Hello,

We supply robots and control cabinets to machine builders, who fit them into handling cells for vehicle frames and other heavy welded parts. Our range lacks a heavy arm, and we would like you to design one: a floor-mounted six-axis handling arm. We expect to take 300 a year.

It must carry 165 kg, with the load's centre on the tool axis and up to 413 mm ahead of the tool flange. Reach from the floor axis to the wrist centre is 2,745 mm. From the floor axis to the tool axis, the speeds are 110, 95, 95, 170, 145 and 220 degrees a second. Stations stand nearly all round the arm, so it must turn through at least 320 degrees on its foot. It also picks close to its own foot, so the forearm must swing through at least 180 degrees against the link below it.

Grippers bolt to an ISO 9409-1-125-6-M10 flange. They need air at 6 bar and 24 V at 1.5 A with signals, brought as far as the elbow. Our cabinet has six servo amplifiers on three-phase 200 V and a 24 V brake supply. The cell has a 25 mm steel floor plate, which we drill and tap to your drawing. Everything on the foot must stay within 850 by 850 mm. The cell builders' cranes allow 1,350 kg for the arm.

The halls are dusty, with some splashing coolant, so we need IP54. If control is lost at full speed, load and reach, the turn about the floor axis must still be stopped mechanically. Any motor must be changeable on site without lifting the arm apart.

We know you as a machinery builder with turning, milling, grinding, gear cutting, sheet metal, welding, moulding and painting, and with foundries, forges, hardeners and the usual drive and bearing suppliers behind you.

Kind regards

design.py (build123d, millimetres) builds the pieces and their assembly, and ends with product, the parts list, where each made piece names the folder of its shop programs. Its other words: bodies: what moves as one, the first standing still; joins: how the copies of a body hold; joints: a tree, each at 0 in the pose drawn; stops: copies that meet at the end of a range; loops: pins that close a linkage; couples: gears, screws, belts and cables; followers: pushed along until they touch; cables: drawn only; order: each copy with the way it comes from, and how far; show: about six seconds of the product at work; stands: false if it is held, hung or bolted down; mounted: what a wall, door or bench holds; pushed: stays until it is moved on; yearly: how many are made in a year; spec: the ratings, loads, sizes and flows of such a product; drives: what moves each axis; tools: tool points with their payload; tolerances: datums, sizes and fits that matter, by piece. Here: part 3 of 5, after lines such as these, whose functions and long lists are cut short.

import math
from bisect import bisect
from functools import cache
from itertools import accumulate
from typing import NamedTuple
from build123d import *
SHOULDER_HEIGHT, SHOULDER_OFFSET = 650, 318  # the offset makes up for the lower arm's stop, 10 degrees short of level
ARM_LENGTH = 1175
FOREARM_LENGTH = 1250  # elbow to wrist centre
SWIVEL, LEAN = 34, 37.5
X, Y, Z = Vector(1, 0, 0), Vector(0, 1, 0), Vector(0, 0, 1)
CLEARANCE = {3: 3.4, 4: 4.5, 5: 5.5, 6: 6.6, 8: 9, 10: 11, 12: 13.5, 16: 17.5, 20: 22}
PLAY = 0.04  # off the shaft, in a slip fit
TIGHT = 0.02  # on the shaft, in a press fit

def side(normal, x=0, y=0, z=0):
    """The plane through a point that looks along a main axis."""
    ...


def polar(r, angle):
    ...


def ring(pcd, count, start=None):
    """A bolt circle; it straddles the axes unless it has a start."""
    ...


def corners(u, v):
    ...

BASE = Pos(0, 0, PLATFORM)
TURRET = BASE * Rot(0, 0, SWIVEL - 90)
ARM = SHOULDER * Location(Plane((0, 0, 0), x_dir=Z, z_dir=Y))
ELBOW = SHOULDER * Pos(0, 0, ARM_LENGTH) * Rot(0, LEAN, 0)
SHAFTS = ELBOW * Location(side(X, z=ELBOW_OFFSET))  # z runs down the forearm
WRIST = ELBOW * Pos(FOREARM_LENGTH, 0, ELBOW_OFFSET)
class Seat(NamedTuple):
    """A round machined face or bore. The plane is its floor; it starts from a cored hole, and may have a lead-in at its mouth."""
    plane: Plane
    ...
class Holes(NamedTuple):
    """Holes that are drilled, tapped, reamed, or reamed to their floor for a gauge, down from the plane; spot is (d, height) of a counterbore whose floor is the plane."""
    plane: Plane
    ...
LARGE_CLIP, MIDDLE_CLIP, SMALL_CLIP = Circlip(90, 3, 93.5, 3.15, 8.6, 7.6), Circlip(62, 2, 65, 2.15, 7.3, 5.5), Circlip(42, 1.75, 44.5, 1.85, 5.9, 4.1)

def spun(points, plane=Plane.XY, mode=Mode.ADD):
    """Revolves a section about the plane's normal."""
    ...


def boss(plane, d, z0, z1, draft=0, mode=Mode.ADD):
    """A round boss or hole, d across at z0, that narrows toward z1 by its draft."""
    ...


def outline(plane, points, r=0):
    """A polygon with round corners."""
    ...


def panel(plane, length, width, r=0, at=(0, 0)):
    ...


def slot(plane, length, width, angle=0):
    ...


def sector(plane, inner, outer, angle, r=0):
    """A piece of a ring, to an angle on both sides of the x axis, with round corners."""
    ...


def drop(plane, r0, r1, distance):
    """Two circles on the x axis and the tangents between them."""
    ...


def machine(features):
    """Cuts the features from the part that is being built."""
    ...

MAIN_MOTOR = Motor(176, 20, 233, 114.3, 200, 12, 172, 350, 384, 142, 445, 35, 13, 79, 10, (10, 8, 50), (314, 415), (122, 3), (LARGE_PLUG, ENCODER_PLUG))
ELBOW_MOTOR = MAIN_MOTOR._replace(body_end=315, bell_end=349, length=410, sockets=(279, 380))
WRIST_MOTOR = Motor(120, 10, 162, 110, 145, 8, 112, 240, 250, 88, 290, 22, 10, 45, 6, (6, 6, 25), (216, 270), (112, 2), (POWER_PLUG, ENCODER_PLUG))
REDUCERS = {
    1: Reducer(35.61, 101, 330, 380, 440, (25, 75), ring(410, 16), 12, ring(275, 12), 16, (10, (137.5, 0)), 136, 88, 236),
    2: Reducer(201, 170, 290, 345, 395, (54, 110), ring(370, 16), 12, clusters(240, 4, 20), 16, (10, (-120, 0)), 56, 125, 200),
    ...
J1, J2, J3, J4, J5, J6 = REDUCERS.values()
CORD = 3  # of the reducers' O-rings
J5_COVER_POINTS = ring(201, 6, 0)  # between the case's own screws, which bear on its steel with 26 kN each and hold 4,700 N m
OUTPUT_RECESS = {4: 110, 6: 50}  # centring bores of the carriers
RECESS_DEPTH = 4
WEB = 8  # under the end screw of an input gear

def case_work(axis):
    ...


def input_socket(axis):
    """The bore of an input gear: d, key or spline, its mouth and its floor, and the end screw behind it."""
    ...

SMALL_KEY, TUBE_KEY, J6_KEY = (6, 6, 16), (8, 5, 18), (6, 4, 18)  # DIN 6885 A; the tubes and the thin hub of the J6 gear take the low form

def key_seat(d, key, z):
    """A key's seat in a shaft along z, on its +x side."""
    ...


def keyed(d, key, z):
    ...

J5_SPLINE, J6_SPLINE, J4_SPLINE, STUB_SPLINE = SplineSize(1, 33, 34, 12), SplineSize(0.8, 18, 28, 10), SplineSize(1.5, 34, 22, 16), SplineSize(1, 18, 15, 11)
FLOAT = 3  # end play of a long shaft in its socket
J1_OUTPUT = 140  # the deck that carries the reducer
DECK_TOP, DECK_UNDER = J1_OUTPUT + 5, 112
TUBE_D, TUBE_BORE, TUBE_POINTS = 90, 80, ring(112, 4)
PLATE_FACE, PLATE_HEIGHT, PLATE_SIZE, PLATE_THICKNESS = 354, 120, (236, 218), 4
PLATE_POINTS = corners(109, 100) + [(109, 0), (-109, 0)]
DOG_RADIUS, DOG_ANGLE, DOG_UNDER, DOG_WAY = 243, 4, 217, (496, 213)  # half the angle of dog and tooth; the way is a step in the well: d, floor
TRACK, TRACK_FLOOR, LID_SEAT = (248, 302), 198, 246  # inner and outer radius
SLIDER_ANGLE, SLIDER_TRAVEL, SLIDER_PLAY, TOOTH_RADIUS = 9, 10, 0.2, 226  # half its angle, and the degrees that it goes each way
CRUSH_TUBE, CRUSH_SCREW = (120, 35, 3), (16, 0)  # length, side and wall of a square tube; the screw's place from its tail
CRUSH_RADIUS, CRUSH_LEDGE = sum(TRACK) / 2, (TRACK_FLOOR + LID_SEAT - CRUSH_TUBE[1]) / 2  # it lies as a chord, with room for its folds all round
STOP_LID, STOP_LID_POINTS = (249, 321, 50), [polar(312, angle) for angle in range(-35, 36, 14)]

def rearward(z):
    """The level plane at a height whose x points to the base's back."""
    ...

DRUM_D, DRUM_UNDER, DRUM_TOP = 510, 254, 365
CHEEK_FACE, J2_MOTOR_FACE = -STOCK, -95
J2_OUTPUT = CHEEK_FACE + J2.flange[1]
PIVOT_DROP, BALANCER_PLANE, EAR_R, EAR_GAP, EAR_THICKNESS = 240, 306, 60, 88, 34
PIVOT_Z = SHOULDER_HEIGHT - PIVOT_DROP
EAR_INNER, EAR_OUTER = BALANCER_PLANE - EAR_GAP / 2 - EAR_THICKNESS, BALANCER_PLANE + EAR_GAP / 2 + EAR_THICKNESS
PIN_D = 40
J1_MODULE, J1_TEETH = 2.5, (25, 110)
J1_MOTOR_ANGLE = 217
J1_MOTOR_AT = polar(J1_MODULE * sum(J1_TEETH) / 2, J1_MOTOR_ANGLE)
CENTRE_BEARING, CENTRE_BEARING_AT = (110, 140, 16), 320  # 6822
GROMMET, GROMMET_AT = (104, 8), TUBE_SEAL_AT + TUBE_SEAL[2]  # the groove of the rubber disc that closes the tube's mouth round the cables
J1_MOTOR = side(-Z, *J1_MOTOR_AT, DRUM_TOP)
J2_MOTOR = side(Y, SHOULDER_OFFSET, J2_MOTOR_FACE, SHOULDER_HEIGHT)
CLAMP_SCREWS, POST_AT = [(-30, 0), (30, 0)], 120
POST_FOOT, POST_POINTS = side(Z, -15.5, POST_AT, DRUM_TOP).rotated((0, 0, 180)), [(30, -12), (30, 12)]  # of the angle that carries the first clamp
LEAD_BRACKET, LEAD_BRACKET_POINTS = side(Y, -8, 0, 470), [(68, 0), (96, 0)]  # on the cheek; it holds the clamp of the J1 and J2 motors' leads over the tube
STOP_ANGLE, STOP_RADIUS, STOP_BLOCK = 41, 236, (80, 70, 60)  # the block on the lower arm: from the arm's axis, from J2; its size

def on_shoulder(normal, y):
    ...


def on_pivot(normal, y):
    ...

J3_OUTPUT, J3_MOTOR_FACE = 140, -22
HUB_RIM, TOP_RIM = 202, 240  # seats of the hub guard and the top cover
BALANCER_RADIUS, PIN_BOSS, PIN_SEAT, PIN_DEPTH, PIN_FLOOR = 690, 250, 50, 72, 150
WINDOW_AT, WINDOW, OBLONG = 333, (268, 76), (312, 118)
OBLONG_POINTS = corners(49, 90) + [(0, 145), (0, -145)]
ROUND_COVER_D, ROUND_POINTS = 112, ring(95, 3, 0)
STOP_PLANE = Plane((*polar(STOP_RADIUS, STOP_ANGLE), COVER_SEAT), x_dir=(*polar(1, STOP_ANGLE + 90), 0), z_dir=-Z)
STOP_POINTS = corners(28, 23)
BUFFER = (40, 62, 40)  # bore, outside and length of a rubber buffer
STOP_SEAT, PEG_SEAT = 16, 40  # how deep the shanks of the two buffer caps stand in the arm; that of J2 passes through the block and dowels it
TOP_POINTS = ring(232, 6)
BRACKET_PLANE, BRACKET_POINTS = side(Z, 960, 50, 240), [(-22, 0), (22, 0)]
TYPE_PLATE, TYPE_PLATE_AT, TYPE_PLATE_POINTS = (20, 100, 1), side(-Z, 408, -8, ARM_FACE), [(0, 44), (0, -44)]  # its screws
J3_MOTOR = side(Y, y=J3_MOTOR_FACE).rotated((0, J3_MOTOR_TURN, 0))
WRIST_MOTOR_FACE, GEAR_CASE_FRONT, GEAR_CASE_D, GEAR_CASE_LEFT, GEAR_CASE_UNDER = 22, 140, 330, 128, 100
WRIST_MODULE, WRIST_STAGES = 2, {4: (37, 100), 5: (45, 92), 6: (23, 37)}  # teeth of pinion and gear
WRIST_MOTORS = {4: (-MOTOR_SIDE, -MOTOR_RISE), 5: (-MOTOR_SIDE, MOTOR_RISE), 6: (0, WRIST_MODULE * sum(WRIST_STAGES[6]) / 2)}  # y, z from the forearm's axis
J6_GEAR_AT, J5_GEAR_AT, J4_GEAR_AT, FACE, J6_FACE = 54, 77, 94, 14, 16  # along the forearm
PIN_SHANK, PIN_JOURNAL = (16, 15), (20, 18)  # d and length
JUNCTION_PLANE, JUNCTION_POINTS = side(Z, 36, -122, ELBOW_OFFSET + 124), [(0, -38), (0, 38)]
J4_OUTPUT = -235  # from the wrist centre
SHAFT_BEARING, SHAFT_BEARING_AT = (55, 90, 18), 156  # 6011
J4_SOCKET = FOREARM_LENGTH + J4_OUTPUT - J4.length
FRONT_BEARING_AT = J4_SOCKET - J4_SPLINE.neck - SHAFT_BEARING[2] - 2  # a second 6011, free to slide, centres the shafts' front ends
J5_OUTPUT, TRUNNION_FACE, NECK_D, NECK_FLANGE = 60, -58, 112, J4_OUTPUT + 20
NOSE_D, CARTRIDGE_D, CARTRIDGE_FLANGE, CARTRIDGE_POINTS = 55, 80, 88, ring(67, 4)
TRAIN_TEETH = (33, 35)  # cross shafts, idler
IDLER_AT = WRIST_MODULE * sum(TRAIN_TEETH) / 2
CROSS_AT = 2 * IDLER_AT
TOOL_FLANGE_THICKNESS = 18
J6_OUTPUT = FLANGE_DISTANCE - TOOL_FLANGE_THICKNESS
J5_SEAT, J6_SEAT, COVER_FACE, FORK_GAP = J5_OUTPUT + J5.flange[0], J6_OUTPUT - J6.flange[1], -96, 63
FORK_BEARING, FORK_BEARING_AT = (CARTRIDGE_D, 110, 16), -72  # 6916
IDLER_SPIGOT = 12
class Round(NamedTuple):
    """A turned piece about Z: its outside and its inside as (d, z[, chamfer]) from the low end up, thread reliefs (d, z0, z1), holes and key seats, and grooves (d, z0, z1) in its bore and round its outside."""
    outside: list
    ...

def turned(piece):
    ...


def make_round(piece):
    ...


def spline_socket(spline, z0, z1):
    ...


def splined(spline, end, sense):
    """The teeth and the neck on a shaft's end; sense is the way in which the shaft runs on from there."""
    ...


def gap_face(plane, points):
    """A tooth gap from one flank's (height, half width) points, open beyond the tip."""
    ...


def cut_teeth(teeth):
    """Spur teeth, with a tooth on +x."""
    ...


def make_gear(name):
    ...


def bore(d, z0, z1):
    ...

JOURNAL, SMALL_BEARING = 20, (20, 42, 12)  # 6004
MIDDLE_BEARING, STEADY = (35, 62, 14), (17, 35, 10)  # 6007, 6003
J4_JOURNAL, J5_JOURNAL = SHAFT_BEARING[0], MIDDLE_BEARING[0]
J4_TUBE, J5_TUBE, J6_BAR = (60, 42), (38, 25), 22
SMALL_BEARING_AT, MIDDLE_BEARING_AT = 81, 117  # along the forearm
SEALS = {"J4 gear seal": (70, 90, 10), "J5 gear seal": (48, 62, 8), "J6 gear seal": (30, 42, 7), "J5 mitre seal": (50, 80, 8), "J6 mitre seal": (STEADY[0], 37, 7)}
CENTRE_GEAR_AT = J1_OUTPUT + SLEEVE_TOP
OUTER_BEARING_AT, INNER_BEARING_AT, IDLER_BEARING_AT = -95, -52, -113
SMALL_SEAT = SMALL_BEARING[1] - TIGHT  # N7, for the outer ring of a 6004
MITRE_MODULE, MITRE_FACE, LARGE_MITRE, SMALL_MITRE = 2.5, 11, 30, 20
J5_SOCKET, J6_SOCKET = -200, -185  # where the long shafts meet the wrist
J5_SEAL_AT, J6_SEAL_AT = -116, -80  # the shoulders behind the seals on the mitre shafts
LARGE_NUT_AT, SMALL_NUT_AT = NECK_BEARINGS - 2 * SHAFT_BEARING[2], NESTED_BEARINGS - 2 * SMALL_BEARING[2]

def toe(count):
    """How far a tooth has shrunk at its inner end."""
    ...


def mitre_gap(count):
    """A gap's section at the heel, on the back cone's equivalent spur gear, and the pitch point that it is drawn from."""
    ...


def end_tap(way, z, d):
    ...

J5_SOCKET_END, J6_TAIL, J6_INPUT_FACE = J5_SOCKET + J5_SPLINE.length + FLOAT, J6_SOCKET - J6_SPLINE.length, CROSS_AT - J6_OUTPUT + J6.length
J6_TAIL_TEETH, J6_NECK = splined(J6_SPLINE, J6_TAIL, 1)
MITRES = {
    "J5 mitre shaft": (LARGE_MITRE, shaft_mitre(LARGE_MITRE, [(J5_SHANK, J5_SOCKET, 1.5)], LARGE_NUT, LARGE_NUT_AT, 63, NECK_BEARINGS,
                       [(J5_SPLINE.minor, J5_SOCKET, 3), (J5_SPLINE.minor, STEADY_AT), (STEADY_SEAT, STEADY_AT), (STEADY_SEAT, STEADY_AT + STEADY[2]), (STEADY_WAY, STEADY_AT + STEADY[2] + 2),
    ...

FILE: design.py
@cache
def make_mitre(name):
    count, blank = MITRES[name]
    points, heel = mitre_gap(count)
    with BuildPart() as gap:
        loft([gap_face(Plane(heel * k, x_dir=(1, 0, 1), z_dir=(-1, 0, 1)), [(u * k, v * k) for u, v in points]) for k in (1.06, toe(count) - 0.06)], ruled=True)
    with BuildPart() as gear:
        turned(blank)
        add([Rot(0, 0, (k + 0.5) * 360 / count) * gap.part for k in range(count)], mode=Mode.SUBTRACT)
        if name == "J5 mitre shaft":
            spline_socket(J5_SPLINE, J5_SOCKET, J5_SOCKET_END)
        if name in SPLINES:
            cut_teeth(SPLINES[name])
    return gear.part


# The three long shafts start at z = 0, at their rear ends, where they are located. They turn at 1,275, 1,400 and 1,940 rpm at most;
# with the steady in the wrist the slenderest, that of J6, would whirl at 2,760 or more. Its bar is bought straight within 0.2
J4_SHAFT_AT, J5_SHAFT_AT, J6_SHAFT_AT = MIDDLE_BEARING_AT + MIDDLE_BEARING[2] + 1, SMALL_BEARING_AT + SMALL_BEARING[2] + 1, J6_GEAR_AT + 0.5
REAR_KEY = 11  # from a shaft's rear end
J4_NOSE_TEETH, J4_NECK = splined(J4_SPLINE, J4_SOCKET + J4_SPLINE.length - J4_SHAFT_AT, -1)
J5_NOSE_TEETH, J5_NECK = splined(J5_SPLINE, FOREARM_LENGTH + J5_SOCKET + J5_SPLINE.length - J5_SHAFT_AT, -1)
SPLINES = {"J4 shaft": J4_NOSE_TEETH, "J5 shaft": J5_NOSE_TEETH, "J6 mitre shaft": J6_TAIL_TEETH,
           **{name: splined(STUB_SPLINE, MITRES[name][1].outside[0][1], 1)[0] for name in ("J5 mitre gear", "J6 mitre gear")}}


def hollow_shaft(tube, journal, rear, front, neck):
    """A tube with a keyed journal that is tight in its gear; front is the outline from the tube's end to the pointed spline."""
    (outside, inside), length = tube, front[-1][1]
    return Round([(journal + TIGHT, 0, 0.8), (journal + TIGHT, rear), (outside, rear, 0.3), (outside, front[0][1], 0.3), *front], [(inside, 0), (inside, length)],
                 work=[key_seat(journal, TUBE_KEY, REAR_KEY)], necks=[neck])


def buffer_cap(shank, screw):
    """A headed pin through a buffer; its screw draws it onto the floor of its bore."""
    d, _, length = BUFFER
    seat = screw - 16 - shank
    return Round([(d - PLAY, -shank, 0.8), (d - PLAY, length), (52, length, 0.5), (52, length + 4), (34, length + CAP_HEAD)],
                 [(CLEARANCE[12], -shank), (CLEARANCE[12], seat), (20, seat), (20, length + CAP_HEAD, 0.5)])


J6_SHAFT_LENGTH, J6_SHOULDER, J6_MOUTH = FOREARM_LENGTH + J6_SOCKET - J6_SHAFT_AT, SMALL_BEARING_AT + SMALL_BEARING[2] - J6_SHAFT_AT, 18
J6_SOCKET_FLOOR = J6_SHAFT_LENGTH - J6_SPLINE.length - FLOAT
WASHER_SEAT, LARGE_WASHER = 5, 6

CAP_HEAD, CAPS = 22, {"Buffer cap": (STOP_BLOCK[2] + STOP_SEAT, 140), "Black buffer cap": (PEG_SEAT, 100)}  # shank and screw; the drives' peak torque bends them with 300 MPa
CARTRIDGE_NECK, CARTRIDGE_SEAT = FORK_BEARING_AT - FORK_BEARING[2] - 0.5, OUTER_BEARING_AT + SMALL_BEARING[2] + 0.1  # neither shoulder pinches its bearing
PIN_FLANGE, EYE_WIDTH = 8, 44
PIN_EYE = BALANCER_PLANE - EYE_WIDTH / 2
LOWER_PIN_POINTS = ring(56, 3, 90)
J5_COVER_RIM = 12
SPACER_END, TUBE_TOP = J4_OUTPUT - RECESS_DEPTH + 0.1, GROMMET_AT - 1 - DECK_UNDER
THIN_RING, TUBE_RING_AT, SPACER_RING_AT = (86, 2), 14, -130  # the O-ring round the cable tube and round the bearing spacer


def thin_groove(z):
    return [(TUBE_D - 1.6 * THIN_RING[1], z - 1.4, z + 1.4)]


ROUNDS = {
    "J4 shaft": hollow_shaft(J4_TUBE, J4_JOURNAL, SHAFT_BEARING_AT + SHAFT_BEARING[2] - J4_SHAFT_AT,
                             [(J4_JOURNAL + TIGHT, FRONT_BEARING_AT - J4_SHAFT_AT), (J4_JOURNAL + TIGHT, J4_NECK[1] - 1.5), (J4_SPLINE.major, J4_NECK[1]), (J4_SPLINE.major, J4_NOSE_TEETH.z1, 2.5)], J4_NECK),
    "J5 shaft": hollow_shaft(J5_TUBE, J5_JOURNAL, MIDDLE_BEARING_AT + MIDDLE_BEARING[2] - J5_SHAFT_AT, [(J5_SPLINE.major, J5_NECK[1]), (J5_SPLINE.major, J5_NOSE_TEETH.z1, 2.5)], J5_NECK),
    "J6 shaft": Round([(JOURNAL, 0, 0.8), (JOURNAL, J6_SHOULDER), (J6_BAR, J6_SHOULDER), (J6_BAR, J6_SHAFT_LENGTH, 0.8)],
                      work=[key_seat(JOURNAL, J6_KEY, REAR_KEY), end_tap(-1, 0, 6), Holes(side(Z, z=J6_SHAFT_LENGTH), [(0, 0)], J6_SPLINE.minor, J6_SPLINE.length + 12)]),
    "Cartridge": Round([(CARTRIDGE_FLANGE, OUTER_BEARING_AT, 0.5), (CARTRIDGE_FLANGE, CARTRIDGE_NECK), (CARTRIDGE_D - 0.02, CARTRIDGE_NECK), (CARTRIDGE_D - 0.02, TRUNNION_FACE, 1),
                        (NOSE_D - PLAY, TRUNNION_FACE), (NOSE_D - PLAY, INNER_BEARING_AT + SMALL_BEARING[2], 0.8)],
                       [(SMALL_SEAT, OUTER_BEARING_AT, 0.5), (SMALL_SEAT, CARTRIDGE_SEAT), (36, CARTRIDGE_SEAT), (36, INNER_BEARING_AT), (SMALL_SEAT, INNER_BEARING_AT), (SMALL_SEAT, INNER_BEARING_AT + SMALL_BEARING[2], 0.5)],
                       work=[Holes(side(-Z, z=OUTER_BEARING_AT + 6.5), CARTRIDGE_POINTS, CLEARANCE[6], 31, spot=(11, 7))]),
    "Cross spacer": Round(bore(26, OUTER_BEARING_AT + SMALL_BEARING[2], INNER_BEARING_AT), bore(JOURNAL + 0.1, OUTER_BEARING_AT + SMALL_BEARING[2], INNER_BEARING_AT)),
    "Idler pin": Round([(JOURNAL, IDLER_BEARING_AT + 0.2, 0.5), (JOURNAL, IDLER_BEARING_AT + SMALL_BEARING[2]), (25, IDLER_BEARING_AT + SMALL_BEARING[2], 0.3), (25, COVER_FACE, 0.3), (IDLER_SPIGOT - PLAY, COVER_FACE), (IDLER_SPIGOT - PLAY, COVER_FACE + 5.5, 0.5)],
                       [(CLEARANCE[6], IDLER_BEARING_AT + 0.2), (CLEARANCE[6], COVER_FACE + 5.5)]),
    "Pinion pin": Round([(PIN_SHANK[0] + TIGHT, -PIN_SHANK[1], 0.8), (PIN_SHANK[0] + TIGHT, 0), (PIN_JOURNAL[0] - TIGHT, 0), (PIN_JOURNAL[0] - TIGHT, PIN_JOURNAL[1], 1)]),
    "Bearing spacer": Round(bore(SHAFT_BEARING[1] - 0.1, SPACER_END, LARGE_NUT_AT), [(78, SPACER_END), (78, J5_SEAL_AT), (80, J5_SEAL_AT), (80, LARGE_NUT_AT, 0.8)], necks=thin_groove(SPACER_RING_AT)),
    "End washer": Round(bore(27, 0, WASHER_SEAT), [(CLEARANCE[6], 0), (CLEARANCE[6], WASHER_SEAT, 3.42)]),
    "Large end washer": Round(bore(50, 0, LARGE_WASHER), bore(CLEARANCE[10], 0, LARGE_WASHER)),
    "Cable tube": Round([(130, -8, 1), (130, 0), (TUBE_D - PLAY, 0), (TUBE_D - PLAY, TUBE_TOP, 1.5)], [(TUBE_BORE, -8, 2), (TUBE_BORE, TUBE_TOP, 2)],
                        work=[Holes(side(-Z, z=-8), TUBE_POINTS, CLEARANCE[6], 9)], necks=thin_groove(TUBE_RING_AT)),
    "Lower balancer pin": Round([(PIN_D - PLAY, EAR_INNER + 12 - EAR_OUTER, 1), (PIN_D - PLAY, 0), (70, 0), (70, PIN_FLANGE, 1)], work=[Holes(side(Z, z=PIN_FLANGE), LOWER_PIN_POINTS, CLEARANCE[6], PIN_FLANGE + 1)]),
    "Upper balancer pin": Round([(PIN_SEAT - PLAY, 1 - PIN_DEPTH, 1), (PIN_SEAT - PLAY, 0), (72, 0, 0.5), (72, 8), (54, PIN_EYE - PIN_BOSS - 0.1), (PIN_D - PLAY, PIN_EYE - PIN_BOSS - 0.1), (PIN_D - PLAY, PIN_EYE - PIN_BOSS + EYE_WIDTH + 0.1, 1)],
                                work=[end_tap(-1, 1 - PIN_DEPTH, 16), end_tap(1, PIN_EYE - PIN_BOSS + EYE_WIDTH + 0.1, 10)]),
    **{name: buffer_cap(*size) for name, size in CAPS.items()},
    "J5 cover": Round([(J5.flange_d, 0, 0.8), (J5.flange_d, J5_COVER_RIM, 1.5), (184, J5_COVER_RIM), (160, 22)], [(J5.pilot + 0.1, 0, 0.8), (J5.pilot + 0.1, 7), (156, 7), (146, 14), (0, 14), (0, 22)],
                      work=[Holes(side(Z, z=J5_COVER_RIM), J5_COVER_POINTS, CLEARANCE[5], J5_COVER_RIM + 1), Holes(side(Z, z=22), [(0, 0)], 10, 12, "tap")]),
    # Tool face to ISO 9409-1-125-6-M10.
    "Tool flange": Round([(OUTPUT_RECESS[6] - PLAY, 0.5 - RECESS_DEPTH, 0.5), (OUTPUT_RECESS[6] - PLAY, 0), (160, 0, 0.8), (160, TOOL_FLANGE_THICKNESS, 1)],
                         [(0, 0.5 - RECESS_DEPTH), (0, TOOL_FLANGE_THICKNESS - 8), (80, TOOL_FLANGE_THICKNESS - 8), (80, TOOL_FLANGE_THICKNESS, 0.8)],
                         work=[Holes(side(Z, z=TOOL_FLANGE_THICKNESS - 9), J6.out_points, CLEARANCE[8], 10, spot=(14, 10)), Holes(side(Z, z=TOOL_FLANGE_THICKNESS), ring(125, 6), 10, TOOL_FLANGE_THICKNESS + 4, "tap"),
                               Holes(side(Z, z=TOOL_FLANGE_THICKNESS), [(-62.5, 0)], 10, 11, "ream"), Holes(side(-Z), [J6.dowel[1]], J6.dowel[0], 9, "ream")]),
}


@cache
def make_turned(name):
    with BuildPart() as part:
        turned(ROUNDS[name])
        if name in SPLINES:
            cut_teeth(SPLINES[name])
    return part.part


def make_j6_shaft():
    with BuildPart() as shaft:
        turned(ROUNDS["J6 shaft"])
        spun([(0, -J6_MOUTH / 2), (J6_MOUTH, 0), (0, 0)], side(Z, z=J6_SHAFT_LENGTH), Mode.SUBTRACT)
        spline_socket(J6_SPLINE, J6_SOCKET_FLOOR, J6_SHAFT_LENGTH)
    return shaft.part


# ---------------------------------------------------------------- stop block, plates and board

STOP_SCREW_SEAT = 47
STOP_BLOCK_WORK = [Holes(side(Z, z=STOP_SCREW_SEAT), STOP_POINTS, CLEARANCE[12], STOP_SCREW_SEAT + 1, spot=(20, 14)), Seat(side(Z, z=-1), BUFFER[0], STOP_BLOCK[2] + 2, mouth=STOP_BLOCK[2] + 1)]
SLIDER, SLIDER_HEIGHT, TOOTH_UNDER = (TRACK[0] + SLIDER_PLAY, TRACK[1] - SLIDER_PLAY), LID_SEAT - TRACK_FLOOR - 2 * SLIDER_PLAY, DOG_UNDER - TRACK_FLOOR
# The screw holds the crush tube's lower wall; the hole over it starts the first fold
CRUSH_WORK = [Holes(side(Z, z=CRUSH_TUBE[1]), [CRUSH_SCREW], 12, CRUSH_TUBE[2] + 1), Holes(side(Z, z=CRUSH_TUBE[2]), [CRUSH_SCREW], CLEARANCE[6], CRUSH_TUBE[2] + 1)]
CRUSH_CORNER, TOOTH_ROOT = 4, 5.5  # radii
POST, POST_LENGTH = (50, 100, 6), 44  # rolled angle 100 x 50 x 6
POST_CLAMP = Plane((0, 0, 60), x_dir=Z, z_dir=-X)
POST_WORK = [Holes(side(Z, z=POST[2]), POST_POINTS, CLEARANCE[6], POST[2] + 1), Holes(POST_CLAMP, CLAMP_SCREWS, 6, POST[2] + 2, "tap")]


def slider_outline(z, root):
    """Body and tooth about the J1 axis, with a radius at the tooth's root."""
    with BuildSketch(side(Z, z=z)) as shape:
        add([sector(Plane.XY, *SLIDER, SLIDER_ANGLE), sector(Plane.XY, TOOTH_RADIUS, CRUSH_RADIUS, DOG_ANGLE)])
        fillet(shape.vertices().filter_by(lambda v: math.dist((v.X, abs(v.Y)), polar(SLIDER[0], DOG_ANGLE)) < 1), root)
    return shape.sketch


def make_stop_slider():
    with BuildPart() as slider:
        extrude(sector(Plane.XY, *SLIDER, SLIDER_ANGLE), TOOTH_UNDER)
        extrude(slider_outline(TOOTH_UNDER, TOOTH_ROOT), SLIDER_HEIGHT - TOOTH_UNDER)
    return slider.part


def make_crush_tube():
    length, width, wall = CRUSH_TUBE
    with BuildPart() as tube:
        extrude(panel(side(X, z=width / 2), width, width, CRUSH_CORNER), length)
        extrude(panel(side(X, z=width / 2), width - 2 * wall, width - 2 * wall, CRUSH_CORNER - wall), length, mode=Mode.SUBTRACT)
        machine(CRUSH_WORK)
    return tube.part


def make_clamp_post():
    width, height, wall = POST
    with BuildPart() as post:
        extrude(outline(side(-Y), [(0, 0), (width, 0), (width, wall), (wall, wall), (wall, height), (0, height)]), POST_LENGTH / 2, both=True)
        machine(POST_WORK)
    return post.part


def make_stop_block():
    with BuildPart() as block:
        extrude(panel(Plane.XY, *STOP_BLOCK[:2], 6), STOP_BLOCK[2])
        machine(STOP_BLOCK_WORK)
    return block.part


def pierced(shape, thickness, holes, windows=()):
    """A plate from its outline, with groups of (points, d) holes."""
    with BuildPart() as plate:
        extrude(shape, thickness)
        for window in windows:
            extrude(window, thickness, mode=Mode.SUBTRACT)
        for points, d in holes:
            with Locations(*points):
                Hole(d / 2)
    return plate.part


def disc(d):
    with BuildSketch() as shape:
        Circle(d / 2)
    return shape.sketch


COVER_THICKNESS, BRACKET_THICKNESS = 2, 6
BRACKET = [(-36, -24), (-100, 70), (-36, 160), (80, 164), (80, 96), (36, -24)]
BRACKET_CLAMP = Plane((36, 112, BRACKET_THICKNESS), x_dir=(*polar(1, 145), 0), z_dir=Z)
BRACKET_TAPS = [Holes(BRACKET_CLAMP, CLAMP_SCREWS, 6, BRACKET_THICKNESS + 2, "tap")]
LEAD_CLAMP_TAPS = [Holes(side(Z, z=BRACKET_THICKNESS), CLAMP_SCREWS, 6, BRACKET_THICKNESS + 2, "tap")]
# Size 24 B bulkhead housings, 70 apart for hoods that are 57 wide over their levers
SOCKETS, SOCKET_WINDOW, SOCKET_POINTS, SOCKET_FLANGE = {"Power": (-26, 70), "Main power": (-26, 0), "Signal": (-26, -70)}, (112, 35), corners(65, 16), 4.5
AIR_AT, AIR_THREAD = (72, 70), (16, 1.5)
HOLDER_AT, HOLDER_D, HOLDER_POINTS = (72, 38), 20, [(-17, 0), (17, 0)]
EARTH_AT = (72, 12)
BOARD_AT, BOARD, BOARD_POINTS, STANDOFF = (71, -26), (46, 54, 1.6), corners(18.5, 22.5), 10


def moved(points, at):
    return [(at[0] + u, at[1] + v) for u, v in points]


PLATE_TAPS = [Holes(side(Z, z=PLATE_THICKNESS), [p for at in SOCKETS.values() for p in moved(SOCKET_POINTS, at)] + moved(HOLDER_POINTS, HOLDER_AT), 4, PLATE_THICKNESS + 2, "tap"),
              Holes(side(Z, z=PLATE_THICKNESS), moved(BOARD_POINTS, BOARD_AT), 4.2, PLATE_THICKNESS + 1), Holes(side(Z, z=PLATE_THICKNESS), [EARTH_AT], 6, PLATE_THICKNESS + 1)]


def make_window_cover():
    return pierced(slot(Plane.XY, *OBLONG, 90), COVER_THICKNESS, [(OBLONG_POINTS, CLEARANCE[5])])


def make_pin_cover():
    return pierced(disc(ROUND_COVER_D), COVER_THICKNESS, [(ROUND_POINTS, CLEARANCE[5])])


def make_top_cover():
    return pierced(disc(254), COVER_THICKNESS, [(TOP_POINTS, CLEARANCE[5])])


def make_stop_lid():
    return pierced(sector(Plane.XY, *STOP_LID, 12), BRACKET_THICKNESS, [(STOP_LID_POINTS, CLEARANCE[6])])


def make_type_plate():
    return pierced(panel(Plane.XY, *TYPE_PLATE[:2], 2), TYPE_PLATE[2], [(TYPE_PLATE_POINTS, CLEARANCE[3])])


def make_lead_bracket():
    first, last = CLAMP_SCREWS[0][0] - 10, LEAD_BRACKET_POINTS[-1][0] + 10
    with BuildPart() as bracket:
        add(pierced(panel(Plane.XY, last - first, CLAMP[1], 5, ((first + last) / 2, 0)), BRACKET_THICKNESS, [(LEAD_BRACKET_POINTS, CLEARANCE[6])]))
        machine(LEAD_CLAMP_TAPS)
    return bracket.part


def make_cable_bracket():
    with BuildPart() as bracket:
        add(pierced(outline(Plane.XY, BRACKET, 12), BRACKET_THICKNESS, [(BRACKET_POINTS, CLEARANCE[6])]))
        machine(BRACKET_TAPS)
    return bracket.part


def make_connector_plate():
    with BuildPart() as plate:
        add(pierced(panel(Plane.XY, *PLATE_SIZE, 9), PLATE_THICKNESS, [(PLATE_POINTS, CLEARANCE[6]), ([HOLDER_AT], HOLDER_D + 0.6), ([AIR_AT], AIR_THREAD[0] + 0.6)], [panel(Plane.XY, *SOCKET_WINDOW, 2, at) for at in SOCKETS.values()]))
        machine(PLATE_TAPS)
    return plate.part


# Where the three trunks and the four motor leads pass the grommet. It is oversize in its groove and undersize round each, so that it shuts out dust and splash.
# The fitter slits it to each hole, lays it round the harness, and closes the slits with sealant
LANES, GROMMET_GRIP = [(3, 3), (-7, 26), (12, 26), (-18, -17), (-21, 10), (4, -24), (-30, -3)], 1


def make_grommet():
    return pierced(disc(GROMMET[0] + 2 * GROMMET_GRIP), GROMMET[1], [([lane], d - GROMMET_GRIP) for lane, d in zip(LANES, TRUNKS + MOTOR_LEADS)])


def make_battery_board():
    return pierced(panel(Plane.XY, *BOARD[:2], 2), BOARD[2], [(BOARD_POINTS, 3.2)])


# ---------------------------------------------------------------- standard parts and other bought units

HEADS = {"ISO4762": {4: 7, 5: 8.5, 6: 10, 8: 13, 10: 16, 12: 18, 16: 24}, "ISO7380": {4: 7.6, 5: 9.5, 6: 10.5, 8: 14}, "ISO10642": {6: 13.44}, "ISO7045": {3: 5.6}}
KEY_SIZES = {3: 1.5, 4: 3, 5: 4, 6: 5, 8: 6, 10: 8, 12: 10, 16: 14}


def hexagon(plane, across_flats):
    with BuildSketch(plane) as shape:
        RegularPolygon(across_flats / 2, 6, major_radius=False)
    return shape.sketch


@cache
def make_screw(standard, d, length):
    with BuildPart() as screw:
        shank = [(0, -length), (d, -length, min(0.6, 0.12 * d))]
        if standard == "ISO4017":
            spun([*shank, (d, 0), (0, 0)])
            extrude(hexagon(Plane.XY, 1.5 * d), 0.625 * d)
            return screw.part
        head = HEADS[standard][d]
        top, crown = {"ISO4762": (d, [(d, 0), (head, 0), (head, d, 0.09 * d)]),
                      "ISO7380": (0.55 * d, [(d, 0), (head, 0), (head, 0.08 * d), (0.86 * head, 0.3 * d), (0.48 * head, 0.55 * d)]),
                      "ISO10642": (0, [(d, (d - head) / 2), (head, 0)]),
                      "ISO7045": (0.8 * d, [(d, 0), (head, 0), (head, 0.36 * d), (0.58 * head, 0.8 * d)])}[standard]
        spun([*shank, *crown, (0, top)])
        small = standard != "ISO4762"
        extrude(hexagon(side(Z, z=top), KEY_SIZES[d] - small * (d > 3)), -(0.4 if small else 0.55) * d, mode=Mode.SUBTRACT)
    return screw.part


@cache
def make_tube(bore_d, outside, length):
    """Washers, standoffs, bushes and buffers."""
    return make_round(Round([(outside, 0), (outside, length)], [(bore_d, 0), (bore_d, length)]))


DIAMOND = (0.35, 0.67)  # half diagonals of the rhombus that relieves a dowel's head, over its diameter


@cache
def make_dowel(d, length):
    """A diamond pin. Its head is relieved along x, toward the joint's axis, so that it sets the angle and leaves the centring to the pilot."""
    shank, (waist, tip) = length / 2, (d * share for share in DIAMOND)
    with BuildPart() as pin:
        spun([(0, shank), (d - PLAY, shank), (d - PLAY, length, d / 10), (0, length)])
        extrude(outline(Plane.XY, [(waist, 0), (0, tip), (-waist, 0), (0, -tip)]), length, mode=Mode.INTERSECT)
        spun([(0, 0), (d + TIGHT, 0, d / 10), (d + TIGHT, shank), (0, shank)])
    return pin.part


@cache
def make_bearing(size, outer, band=True):
    """One ring; the row of balls, where it is drawn, is a band on the inner ring that runs in the outer ring's groove."""
    d, outside, width = size
    split_d, rim, race_d = (d + share * (outside - d) for share in (0.32, 0.7, 0.8))
    balls = lambda gap: [(split_d + gap, 0.3 * width - gap / 2), (race_d + gap, 0.3 * width - gap / 2), (race_d + gap, 0.7 * width + gap / 2), (split_d + gap, 0.7 * width + gap / 2)] if band else []
    if outer:
        return make_round(Round([(outside, 0), (outside, width)], [(rim, 0), (rim, 0.3), (split_d + 0.1, 0.3), *balls(0.1), (split_d + 0.1, width - 0.3), (rim, width - 0.3), (rim, width)]))
    return make_round(Round([(split_d, 0), *balls(0), (split_d, width)], [(d, 0), (d, width)]))


@cache
def make_lip_seal(d, outside, width):
    with BuildPart() as seal:
        spun([(outside, 0), (outside, width), (d + 4, width), (d + 2, 0.6 * width), (d - 0.5, 0.3 * width), (d + 2, 0.1 * width), (d + 6, 0.1 * width), (d + 8, width - 2), (outside - 4, width - 2), (outside - 4, 0)])
    return seal.part


@cache
def make_o_ring(bore_d, cord):
    with BuildPart() as o_ring:
        Torus((bore_d + cord) / 2, cord / 2)
    return o_ring.part


@cache
def make_locknut(d, pitch, outside, width):
    with BuildPart() as nut:
        spun([(d, 0), (outside, 0), (outside, -width, 0.2 * width), (d, -width)])
        for angle in range(45, 360, 90):
            extrude(panel(Plane.XY.rotated((0, 0, angle)), 5, 0.1 * outside, at=(outside / 2, 0)), -width, mode=Mode.SUBTRACT)
    return nut.part


@cache
def make_circlip(clip):
    """As it sits in its groove: widest at the back, with a lug on each side of the gap."""
    r, end = clip.groove / 2, 0.45 * clip.back
    with BuildPart() as circlip:
        boss(Plane.XY, clip.groove, 0, -clip.thickness)
        boss(side(Z, (clip.back - end) / 2), clip.groove - clip.back - end, 0, -clip.thickness, mode=Mode.SUBTRACT)
        for angle in (-22, 22):
            eye = side(Z, *polar(r - 0.55 * clip.lug, angle))
            boss(eye, 0.9 * clip.lug, 0, -clip.thickness)
            boss(eye, 0.35 * clip.lug, 0, -clip.thickness, mode=Mode.SUBTRACT)
        extrude(outline(Plane.XY, [(0, 0), polar(2 * r, -17), polar(2 * r, 17)]), -clip.thickness, mode=Mode.SUBTRACT)
    return circlip.part


@cache
def make_taper_plug(d):
    with BuildPart() as plug:
        spun([(0, -10), (d, -10, 1), (d, 0, 0.5), (0, 0)])
        extrude(hexagon(Plane.XY, d / 2 - 1), -5, mode=Mode.SUBTRACT)
    return plug.part


def make_ring_terminal():
    with BuildPart() as terminal:
        extrude(drop(Plane.XY, 5.5, 2.8, 12), 1)
        spun([(3.6, 10), (5.6, 10), (5.6, 16), (3.6, 16)], side(X, z=2.9))
        boss(Plane.XY, 6.5, 0, 1, mode=Mode.SUBTRACT)
    return terminal.part


def make_stud():
    return make_round(Round([(6, 0), (6, 16, 0.6)]))


def make_nut(d, across_flats, height):
    with BuildPart() as nut:
        extrude(hexagon(Plane.XY, across_flats), height)
        Hole(d / 2)
    return nut.part


@cache
def make_stop_pad(d, height, stud):
    return make_round(Round([(stud, -1.5 * stud, 0.6), (stud, 0), (d, 0), (d, height, 2)]))


def make_air_union():
    """A bulkhead union: a nipple for the cell's air outside, a barb for the hose inside."""
    with BuildPart() as union:
        extrude(hexagon(Plane.XY, 22), 7)
        spun([(0, -30), (11, -30, 0.8), (11, -16), (AIR_THREAD[0], -16, 1), (AIR_THREAD[0], 7), (12, 7), (12, 26, 1), (0, 26)])
        boss(Plane.XY, 8, -30, 26, mode=Mode.SUBTRACT)
    return union.part


@cache
def make_eyebolt():
    with BuildPart() as eye:
        spun([(0, -27), (16, -27, 1), (16, 0), (35, 0), (35, 5), (22, 13), (0, 13)])
        with Locations(side(Y, z=30.5)):
            Torus(24.5, 7)
    return eye.part


@cache
def make_grease_port(nipple):
    with BuildPart() as port:
        spun([(0, -7), (10, -7, 0.6), (10, 0), (0, 0)])
        extrude(hexagon(Plane.XY, 13), 5)
        if nipple:
            spun([(0, 5), (5, 5), (4.5, 9), (6.5, 11), (4, 14), (0, 14)])
    return port.part


CLAMP = (74, 28, 39)
TRUNKS, CLAMP_HOLES = (28, 14, 14), [(9, 19.5), (-13, 28), (-13, 11)]  # power trunk, signal trunk and air hose: diameters, and places along and above the clamp's foot
MOTOR_LEADS, LEAD_CLAMP_HOLES = (15, 7, 18, 7), [(-10, 17), (0, 7), (12, 24), (-21, 7)]  # likewise the power and encoder leads of J1 and J2


def make_cable_clamp(lines, holes):
    with BuildPart() as clamp:
        extrude(panel(Plane.XY, *CLAMP[:2], 3), CLAMP[2])
        for (u, height), d in zip(holes, lines):
            boss(side(Y, u, 0, height), d, -CLAMP[1], CLAMP[1], mode=Mode.SUBTRACT)
        with Locations(*CLAMP_SCREWS):
            Hole(CLEARANCE[6] / 2)
    return clamp.part


JUNCTION = (-84, 12, 64, 36)  # back, front, width, height


def make_junction():
    """The moulded end of the trunks, where they part into eight leads; on its front stand the gripper's air coupling and its M12 socket."""
    back, front, width, height = JUNCTION
    with BuildPart() as junction:
        extrude(panel(Plane.XY, front - back, width, 4, ((back + front) / 2, 0)), height)
        fillet(junction.faces().sort_by(Axis.Z)[-1].edges(), 3)
        extrude(panel(Plane.XY, 18, 92, 6), 6)
        spun([(8, 0), (20, 0), (20, 22, 1), (12, 22), (12, 6), (8, 6)], side(X, front, -14, 21))
        spun([(8, 0), (16, 0), (16, 4), (12, 4), (12, 14, 0.6), (8, 14)], side(X, front, 10, 21))
        with Locations(*JUNCTION_POINTS):
            Hole(CLEARANCE[5] / 2)
    return junction.part


@cache
def make_socket():
    """A bulkhead housing with its locking lugs."""
    with BuildPart() as socket:
        extrude(panel(Plane.XY, 140, 43, 4), SOCKET_FLANGE)
        extrude(panel(Plane.XY, 120, 43, 5), 29)
        extrude(panel(Plane.XY, 96, 34, 3), 29, mode=Mode.SUBTRACT)
        extrude(panel(side(Z, z=29), 112, 35, 3), -15, mode=Mode.SUBTRACT)
        for u in (-24, 24):
            boss(side(Y, u, 0, 14), 7, 19, 25)
            boss(side(-Y, u, 0, 14), 7, 19, 25)
        with Locations(*SOCKET_POINTS):
            Hole(CLEARANCE[4] / 2)
    return socket.part


@cache
def make_socket_insert():
    """A keyed frame of contact modules. It comes out of the housing, and the modules, 34 wide, come out of it with their cores on."""
    with BuildPart() as insert:
        extrude(panel(side(Z, z=-20), 95.8, 33.8, 3), 37)
        extrude(panel(side(Z, z=14), 111, 33.8, 3), 3)
        extrude(panel(side(Z, z=17), 6, 8, at=(51, 6)), 10)
    return insert.part


CELL_FLOOR = -42


def make_cell_holder():
    with BuildPart() as holder:
        extrude(slot(Plane.XY, 44, 24), 3)
        boss(Plane.XY, HOLDER_D, CELL_FLOOR - 4, 10)
        boss(Plane.XY, 15, CELL_FLOOR, 10, mode=Mode.SUBTRACT)
        with Locations(*HOLDER_POINTS):
            Hole(CLEARANCE[4] / 2)
    return holder.part


def make_cell():
    return make_round(Round([(14.3, 0, 0.4), (14.3, 49.1, 0.4), (5.1, 49.1), (5.1, 50.3)]))


def make_cell_cap():
    return make_round(Round([(24, 3.5), (24, 14, 1)], [(HOLDER_D, 3.5), (HOLDER_D, 10), (6, 10), (6, CELL_FLOOR + 50.3), (0, CELL_FLOOR + 50.3), (0, 14)]))


# The gas balancer: z runs from its lower eye to its upper one, the pins lie along y
BARREL_D, BARREL, ROD_D, PISTON, GAS_ROOM, ROD_LENGTH = 100, (78, 650), 50, (80, 30), (375, 620), 315
RESERVOIR, GAS_PORT = (85, 90, 365), 40  # d, floor and roof of the gas store under the piston's bore, and d of the hole between the two
PIN_AT = Vector(SHOULDER_OFFSET - BALANCER_RADIUS * math.sin(math.radians(LEAN)), BALANCER_PLANE, SHOULDER_HEIGHT + BALANCER_RADIUS * math.cos(math.radians(LEAN)))
PIVOT_AT = Vector(SHOULDER_OFFSET, BALANCER_PLANE, PIVOT_Z)
BALANCER_LENGTH = (PIN_AT - PIVOT_AT).length
BALANCER = TURRET * Location(Plane(PIVOT_AT, x_dir=Y.cross(PIN_AT - PIVOT_AT), z_dir=PIN_AT - PIVOT_AT))


def make_balancer_cylinder():
    with BuildPart() as cylinder:
        spun([(0, 30), (70, 30), (70, BARREL[0] - 12), (BARREL_D, BARREL[0] + 4), (BARREL_D, BARREL[1], 6), (0, BARREL[1])])
        half = EAR_GAP / 2 - 1.5
        spun([(0, -half), (2 * EAR_R - 4, -half, 3), (2 * EAR_R - 4, half, 3), (0, half)], side(Y))
        boss(side(Y), PIN_D, -half, half, mode=Mode.SUBTRACT)
        boss(Plane.XY, PISTON[0], *GAS_ROOM, mode=Mode.SUBTRACT)
        boss(Plane.XY, *RESERVOIR, mode=Mode.SUBTRACT)
        boss(Plane.XY, GAS_PORT, RESERVOIR[2], GAS_ROOM[0], mode=Mode.SUBTRACT)
        boss(Plane.XY, ROD_D + 0.1, GAS_ROOM[1], BARREL[1], mode=Mode.SUBTRACT)
    return cylinder.part


def make_balancer_rod():
    with BuildPart() as rod:
        spun([(0, -ROD_LENGTH - PISTON[1]), (PISTON[0] - 0.1, -ROD_LENGTH - PISTON[1]), (PISTON[0] - 0.1, -ROD_LENGTH), (ROD_D, -ROD_LENGTH), (ROD_D, -56), (38, -44), (38, -25), (0, -25)])
        spun([(0, -EYE_WIDTH / 2), (84, -EYE_WIDTH / 2, 3), (84, EYE_WIDTH / 2, 3), (0, EYE_WIDTH / 2)], side(Y))
        boss(side(Y), PIN_D, -EYE_WIDTH, EYE_WIDTH, mode=Mode.SUBTRACT)
    return rod.part


# ---------------------------------------------------------------- one function for each gear, shaft and turned piece


def make_centre_gear():
    return make_gear("Centre gear")


def make_j1_pinion():
    return make_gear("J1 pinion")


def make_j4_pinion():
    return make_gear("J4 pinion")


def make_j5_pinion():
    return make_gear("J5 pinion")


def make_j6_pinion():
    return make_gear("J6 pinion")


def make_j4_gear():
    return make_gear("J4 gear")


def make_j5_gear():
    return make_gear("J5 gear")


def make_j6_gear():
    return make_gear("J6 gear")


def make_spur_gear():
    return make_gear("Spur gear")


def make_idler_gear():
    return make_gear("Idler gear")


def make_j5_mitre_shaft():
    return make_mitre("J5 mitre shaft")


def make_j6_mitre_shaft():
    return make_mitre("J6 mitre shaft")


def make_j5_mitre_gear():
    return make_mitre("J5 mitre gear")


def make_j6_mitre_gear():
    return make_mitre("J6 mitre gear")


def make_cross_shaft():
    return make_mitre("Cross shaft")


def make_j4_shaft():
    return make_turned("J4 shaft")


def make_j5_shaft():
    return make_turned("J5 shaft")


def make_cartridge():
    return make_turned("Cartridge")


def make_cross_spacer():
    return make_turned("Cross spacer")


def make_idler_pin():
    return make_turned("Idler pin")


def make_pinion_pin():
    return make_turned("Pinion pin")


def make_bearing_spacer():
    return make_turned("Bearing spacer")


def make_end_washer():
    return make_turned("End washer")


def make_large_end_washer():
    return make_turned("Large end washer")


def make_cable_tube():
    return make_turned("Cable tube")


def make_lower_balancer_pin():
    return make_turned("Lower balancer pin")


def make_upper_balancer_pin():
    return make_turned("Upper balancer pin")


def make_buffer_cap():
    return make_turned("Buffer cap")


def make_black_buffer_cap():
    return make_turned("Black buffer cap")


def make_j5_cover():
    return make_turned("J5 cover")


def make_tool_flange():
    return make_turned("Tool flange")


# ---------------------------------------------------------------- where the copies sit, and the order in which they go in

PLACES, BODIES, JOINS = {}, {"base": []}, []


def on(frame, plane):
    return frame * Location(plane)


def way(frame, *direction):
    """A direction of a frame, in the product's axes; its z if none is given."""
    return list((frame * Pos(*(direction or Z))).position - frame.position)


def fit(piece, body, *places):
    """Notes copies of a piece on a body, and gives their names."""
    first = len(PLACES.setdefault(piece, [])) + 1
    PLACES[piece] += places
    names = [f"{piece}-{first + k}" for k in range(len(places))]
    BODIES.setdefault(body, []).extend(names)
    return names


def put(copies, direction=None, travel=0):
    return {"put": copies, "from": direction, "travel": travel} if direction else {"put": copies}


def add_on(piece, body, frame, travel, sense=1, points=((0, 0),)):
    """Copies that come in along their own z, or against it."""
    return put(fit(piece, body, *[frame * Pos(*p) for p in points]), way(frame, 0, 0, sense), travel)


def start(piece, body, frame):
    return put(fit(piece, body, frame))


def pressed(step, *hosts):
    JOINS.extend([copy, host, "press"] for copy, host in zip(step["put"], hosts * len(step["put"])))
    return step


def group(name, steps, direction, travel, *moves):
    step = put([f"@{name}"], direction, travel)
    return [{"group": name, "steps": steps}, by_way_of(step, *moves) if moves else step]


SCREWS = {}
SCREW_KINDS = {"ISO4762": "Cap screw", "ISO7380": "Button screw", "ISO10642": "Countersunk screw", "ISO7045": "Pan screw", "ISO4017": "Anchor bolt"}


def screws(d, length, body, seat, points=((0, 0),), standard="ISO4762"):
    name = f"{SCREW_KINDS[standard]} M{d}x{length}"
    SCREWS[name] = standard, d, length
    return add_on(name, body, seat, length + 2, points=points)


def by_way_of(step, *moves):
    """A step with more moves, each (direction, travel), beyond its first."""
    return {"put": step["put"], "path": [list(Vector(direction) * travel) for direction, travel in ((step["from"], step["travel"]), *moves)]}

def from_the_sides(step, frame, points):
    """A ring of copies that is brought up in two halves, one from each side."""
    return [by_way_of({**step, "put": [copy for copy, (u, _) in zip(step["put"], points) if u * sense > 0]}, (way(frame, sense, 0, 0), 400)) for sense in (1, -1)]


def key_on(key, d, z, body, shaft):
    return add_on("Key {}x{}x{}".format(*key), body, shaft * keyed(d, key, z), key[1] + 2)


def end_fixing(body, face):
    return [add_on("End washer", body, face, 10), screws(6, 20, body, face * Pos(0, 0, WASHER_SEAT), standard="ISO10642")]


BEARINGS = {"6004": SMALL_BEARING, "6004 2RS": SMALL_BEARING, "6003": STEADY, "6007": MIDDLE_BEARING, "6011": SHAFT_BEARING, "6011 C3": SHAFT_BEARING, "6822": CENTRE_BEARING, "6916": FORK_BEARING}
BEARING_CLEARANCES = {"6007": " C4", "6011 C3": " C3"}  # ISO 5753: on the J4 and J5 shafts the press fits take up more than a normal radial clearance


def bearing(number, frame, z, shaft, housing, travel, sense):
    """Both rings of a bearing; shaft and housing are each (body, the copy that grips the ring), with None for a ring that slides on."""
    rings = [fit(f"Bearing {number} {ring_name} ring", body, frame * Pos(0, 0, z))[0] for ring_name, (body, _) in (("inner", shaft), ("outer", housing))]
    JOINS.extend([copy, host, "press"] for copy, (_, host) in zip(rings, (shaft, housing)) if host)
    return put(rings, way(frame, 0, 0, sense), travel)


CIRCLIPS = {f"Circlip {clip.bore}": clip for clip in (LARGE_CLIP, MIDDLE_CLIP, SMALL_CLIP)}


def shaft_seal(name, body, host, frame, z, travel, sense):
    """A lip seal whose back lies at z; it is pressed in from the side that its lip looks to."""
    return pressed(add_on(name, body, frame * Pos(0, 0, z + sense * SEALS[name][2]) * (FLIP if sense > 0 else Pos()), travel, -1), host)


def stretched_on(piece, body, frame):
    return {"put": fit(piece, body, frame), "in_place": "opened"}


def earthed(body, frame):
    return [add_on("Ring terminal", body, frame, 15), screws(6, 12, body, frame * Pos(0, 0, 1))]


def mesh(phase, count, other, toward):
    """How far a gear is turned so that its teeth lie in the gaps of one with this phase and count."""
    return toward + 180 + 180 / other + (toward - phase) * count / other


def dowel(axis, body, host, frame):
    d, (u, v) = REDUCERS[axis].dowel
    length, sunk = (24, 12) if d == 10 else (16, 9)
    return pressed(add_on(f"Dowel {d}x{length}", body, frame * Pos(u, v, -sunk) * Rot(0, 0, math.degrees(math.atan2(v, u))), length), host)


def reducer(axis, case, carrier, gear):
    """A reducer as it is sold, with its two O-rings; case, carrier and input gear are each (body, frame)."""
    unit = REDUCERS[axis]
    parts = [fit(f"J{axis} reducer {part}", *at)[0] for part, at in (("case", case), ("carrier", carrier), ("input", gear))]
    return [put(parts), stretched_on(f"J{axis} reducer O-ring", case[0], case[1] * Pos(0, 0, unit.seal_at)), add_on(f"J{axis} face O-ring", carrier[0], carrier[1] * Pos(0, 0, 0.3 * CORD), 15, -1)]


def servo(size, motor, frame, body, axis, rotor=None):
    """A motor as it is sold, with its O-ring and key."""
    shaft = f"J{axis} rotor", rotor or frame
    parts = [fit(f"{size} motor {part}", body, frame)[0] for part in ("housing", "stator", "brake", "encoder")] + fit(f"{size} motor rotor", *shaft)
    return [put(parts), add_on(f"{size} motor O-ring", body, frame * Pos(0, 0, -0.3 * motor.o_ring[1]), 90), key_on(motor.key, motor.shaft, motor.key_at, *shaft)]


def motor_screws(motor, frame, body):
    return screws(motor.screw, motor.flange + (10 if motor == WRIST_MOTOR else 15), body, on(frame, side(-Z, z=-motor.flange)), motor.points)


def case_screws(axis, length, body, frame):
    return screws(REDUCERS[axis].case_screw, length, body, on(frame, case_work(axis)[0].plane), REDUCERS[axis].case_points)


def carrier_screws(axis, length, body, frame, z):
    return screws(REDUCERS[axis].out_screw, length, body, on(frame, side(Z if z > 0 else -Z, z=z)), REDUCERS[axis].out_points)


def input_screw(axis, length, body, frame):
    *_, mouth, floor, d = input_socket(axis)
    sense = math.copysign(1, floor - mouth)
    step = screws(d, length, body, on(frame, side(Z * sense, z=floor + sense * WEB)))
    return {**step, "travel": REDUCERS[axis].length}


def grease_ports(ports, body, frame, pieces=("Grease nipple", "Drain plug")):
    return [add_on(piece, body, on(frame, holes.plane), 10, points=[point]) for holes in ports for piece, point in zip(pieces, holes.points)]


def cable_clamp(body, frame, travel=50, piece="Cable clamp"):
    return [add_on(piece, body, frame, travel), {**screws(6, 45, body, frame * Pos(0, 0, CLAMP[2]), CLAMP_SCREWS), "travel": travel}]


def buffer(frame, cap):
    shank, screw = CAPS[cap]
    return [add_on("Buffer", "lower arm", frame, 20), add_on(cap, "lower arm", frame, BUFFER[2] + shank + 5), screws(12, screw, "lower arm", frame * Pos(0, 0, ROUNDS[cap].inside[1][1]))]


def cover(piece, frame, points):
    return [add_on(piece, "lower arm", frame, 10), screws(5, 8, "lower arm", frame * Pos(0, 0, COVER_THICKNESS), points, "ISO7380")]


def bearing_of(point):
    return math.degrees(math.atan2(point[1], point[0]))


FLIP = Rot(180, 0, 0)
UP, DOWN, LEFT, RIGHT, AHEAD, BEHIND = (way(TURRET, *d) for d in (Z, -Z, Y, -Y, X, -X))
PLATE = on(BASE, side(Y, y=PLATE_FACE, z=PLATE_HEIGHT))
PLATE_OUT, PLATE_IN = PLATE * Pos(0, 0, PLATE_THICKNESS), PLATE * Pos(0, 0, PLATE_THICKNESS) * Rot(0, 180, 0)
HOLDER, BOARD_FRAME, EARTH = PLATE_OUT * Pos(*HOLDER_AT), PLATE_IN * Pos(-BOARD_AT[0], BOARD_AT[1]), PLATE_IN * Pos(-EARTH_AT[0], EARTH_AT[1])
R1_CASE, R1_CARRIER = TURRET * Pos(0, 0, J1_OUTPUT), BASE * Pos(0, 0, J1_OUTPUT)
R2_CASE, R2_CARRIER = on(TURRET, on_shoulder(-Y, J2_OUTPUT)), on(ARM, side(-Z, z=J2_OUTPUT))
R3_CASE, R3_CARRIER = on(ELBOW, side(-Y, y=J3_OUTPUT)), on(ARM, side(-Z, ARM_LENGTH, 0, J3_OUTPUT))
R4, R5, R6 = on(WRIST, side(-X, J4_OUTPUT)), on(WRIST, side(Y, y=J5_OUTPUT)), on(WRIST, side(-X, J6_OUTPUT))
MOTORS = {1: on(TURRET, J1_MOTOR), 2: on(TURRET, J2_MOTOR) * Rot(0, 0, 180), 3: on(ELBOW, J3_MOTOR) * Rot(0, 0, 180),
          **{axis: SHAFTS * Pos(*WRIST_MOTORS[axis], WRIST_MOTOR_FACE) * Rot(0, 0, turn) for axis, turn in ((4, 180), (5, 180), (6, -90))}}
ROTORS = {1: TURRET * Pos(*J1_MOTOR_AT, DRUM_TOP) * Rot(0, 0, mesh(0, *J1_TEETH[::-1], J1_MOTOR_ANGLE)) * FLIP, 2: MOTORS[2], 3: MOTORS[3],
          **{axis: SHAFTS * Pos(*at, WRIST_MOTOR_FACE) * Rot(0, 0, mesh(0, *WRIST_STAGES[axis][::-1], bearing_of(at))) for axis, at in WRIST_MOTORS.items()}}
J2_INPUT, J3_INPUT = MOTORS[2] * Pos(0, 0, J2_OUTPUT - J2_MOTOR_FACE) * FLIP, MOTORS[3] * Pos(0, 0, J3_OUTPUT - J3_MOTOR_FACE) * FLIP
CENTRE_GEAR, TUBE = TURRET * Pos(0, 0, CENTRE_GEAR_AT), BASE * Pos(0, 0, DECK_UNDER)
LOWER_PIN, UPPER_PIN = on(TURRET, on_pivot(Y, EAR_OUTER - 2)), ARM * Pos(BALANCER_RADIUS, 0, PIN_BOSS)
UPPER_PIN_END = UPPER_PIN * Pos(0, 0, ROUNDS["Upper balancer pin"].outside[-1][1])
STOP, GUARD, BRACKET_FRAME, JUNCTION_FRAME = on(ARM, STOP_PLANE), ARM * Pos(0, 0, HUB_RIM), on(ARM, BRACKET_PLANE), on(ELBOW, JUNCTION_PLANE)
NECK, CROSS = on(WRIST, side(X)), on(WRIST, Plane((0, 0, 0), x_dir=-X, z_dir=Y))
CROSS_PHASE = 180 / SMALL_MITRE
IDLER_PHASE = mesh(CROSS_PHASE, *TRAIN_TEETH, 180)
SECOND_PHASE = mesh(IDLER_PHASE, *TRAIN_TEETH[::-1], 180)
IDLER, SECOND_CROSS = CROSS * Pos(-IDLER_AT, 0), CROSS * Pos(-CROSS_AT, 0)
J5_MITRE = on(WRIST, Plane((0, 0, 0), x_dir=-X, z_dir=-Y)) * Rot(0, 0, 180 / LARGE_MITRE)
J6_MITRE = on(WRIST, Plane((CROSS_AT, 0, 0), x_dir=-Y, z_dir=-X)) * Rot(0, 0, CROSS_PHASE + 180 - SECOND_PHASE)
J5_INPUT, J6_INPUT = J5_MITRE * Pos(0, 0, -J5_OUTPUT) * FLIP, J6_MITRE * Pos(0, 0, CROSS_AT - J6_OUTPUT)
GEAR_COVER, J5_COVER, TOOL_FLANGE = on(WRIST, side(-Y, y=COVER_FACE)), R5 * Pos(0, 0, J5.flange[1]), on(WRIST, side(X, J6_OUTPUT))
PLUG_TURNS = {1: (90, 180), 2: (220, 0), 3: (115, 90), 4: (90, 180), 5: (90, 180), 6: (-90, -90)}  # where the power and the encoder lead point
MOTOR_SIZES = {1: MAIN_MOTOR, 2: MAIN_MOTOR, 3: ELBOW_MOTOR, **dict.fromkeys(WRIST_MOTORS, WRIST_MOTOR)}
MOTOR_COPIES = {1: "Main motor {}-1", 2: "Main motor {}-2", 3: "Elbow motor {}-1", 4: "Wrist motor {}-1", 5: "Wrist motor {}-2", 6: "Wrist motor {}-3"}
PLUG_FRAMES = {axis: [on(MOTORS[axis], plane) * Rot(0, 0, turn) for plane, turn in zip(MOTOR_SIZES[axis].socket_planes, turns)] for axis, turns in PLUG_TURNS.items()}
POST_FRAME, SLIDER_FRAME, LID_FRAME = on(TURRET, POST_FOOT), on(BASE, rearward(TRACK_FLOOR)), on(BASE, rearward(LID_SEAT))
LEAD_FRAME, TYPE_FRAME = on(TURRET, LEAD_BRACKET), on(ARM, TYPE_PLATE_AT)
LEAD_CLAMP = LEAD_FRAME * FLIP
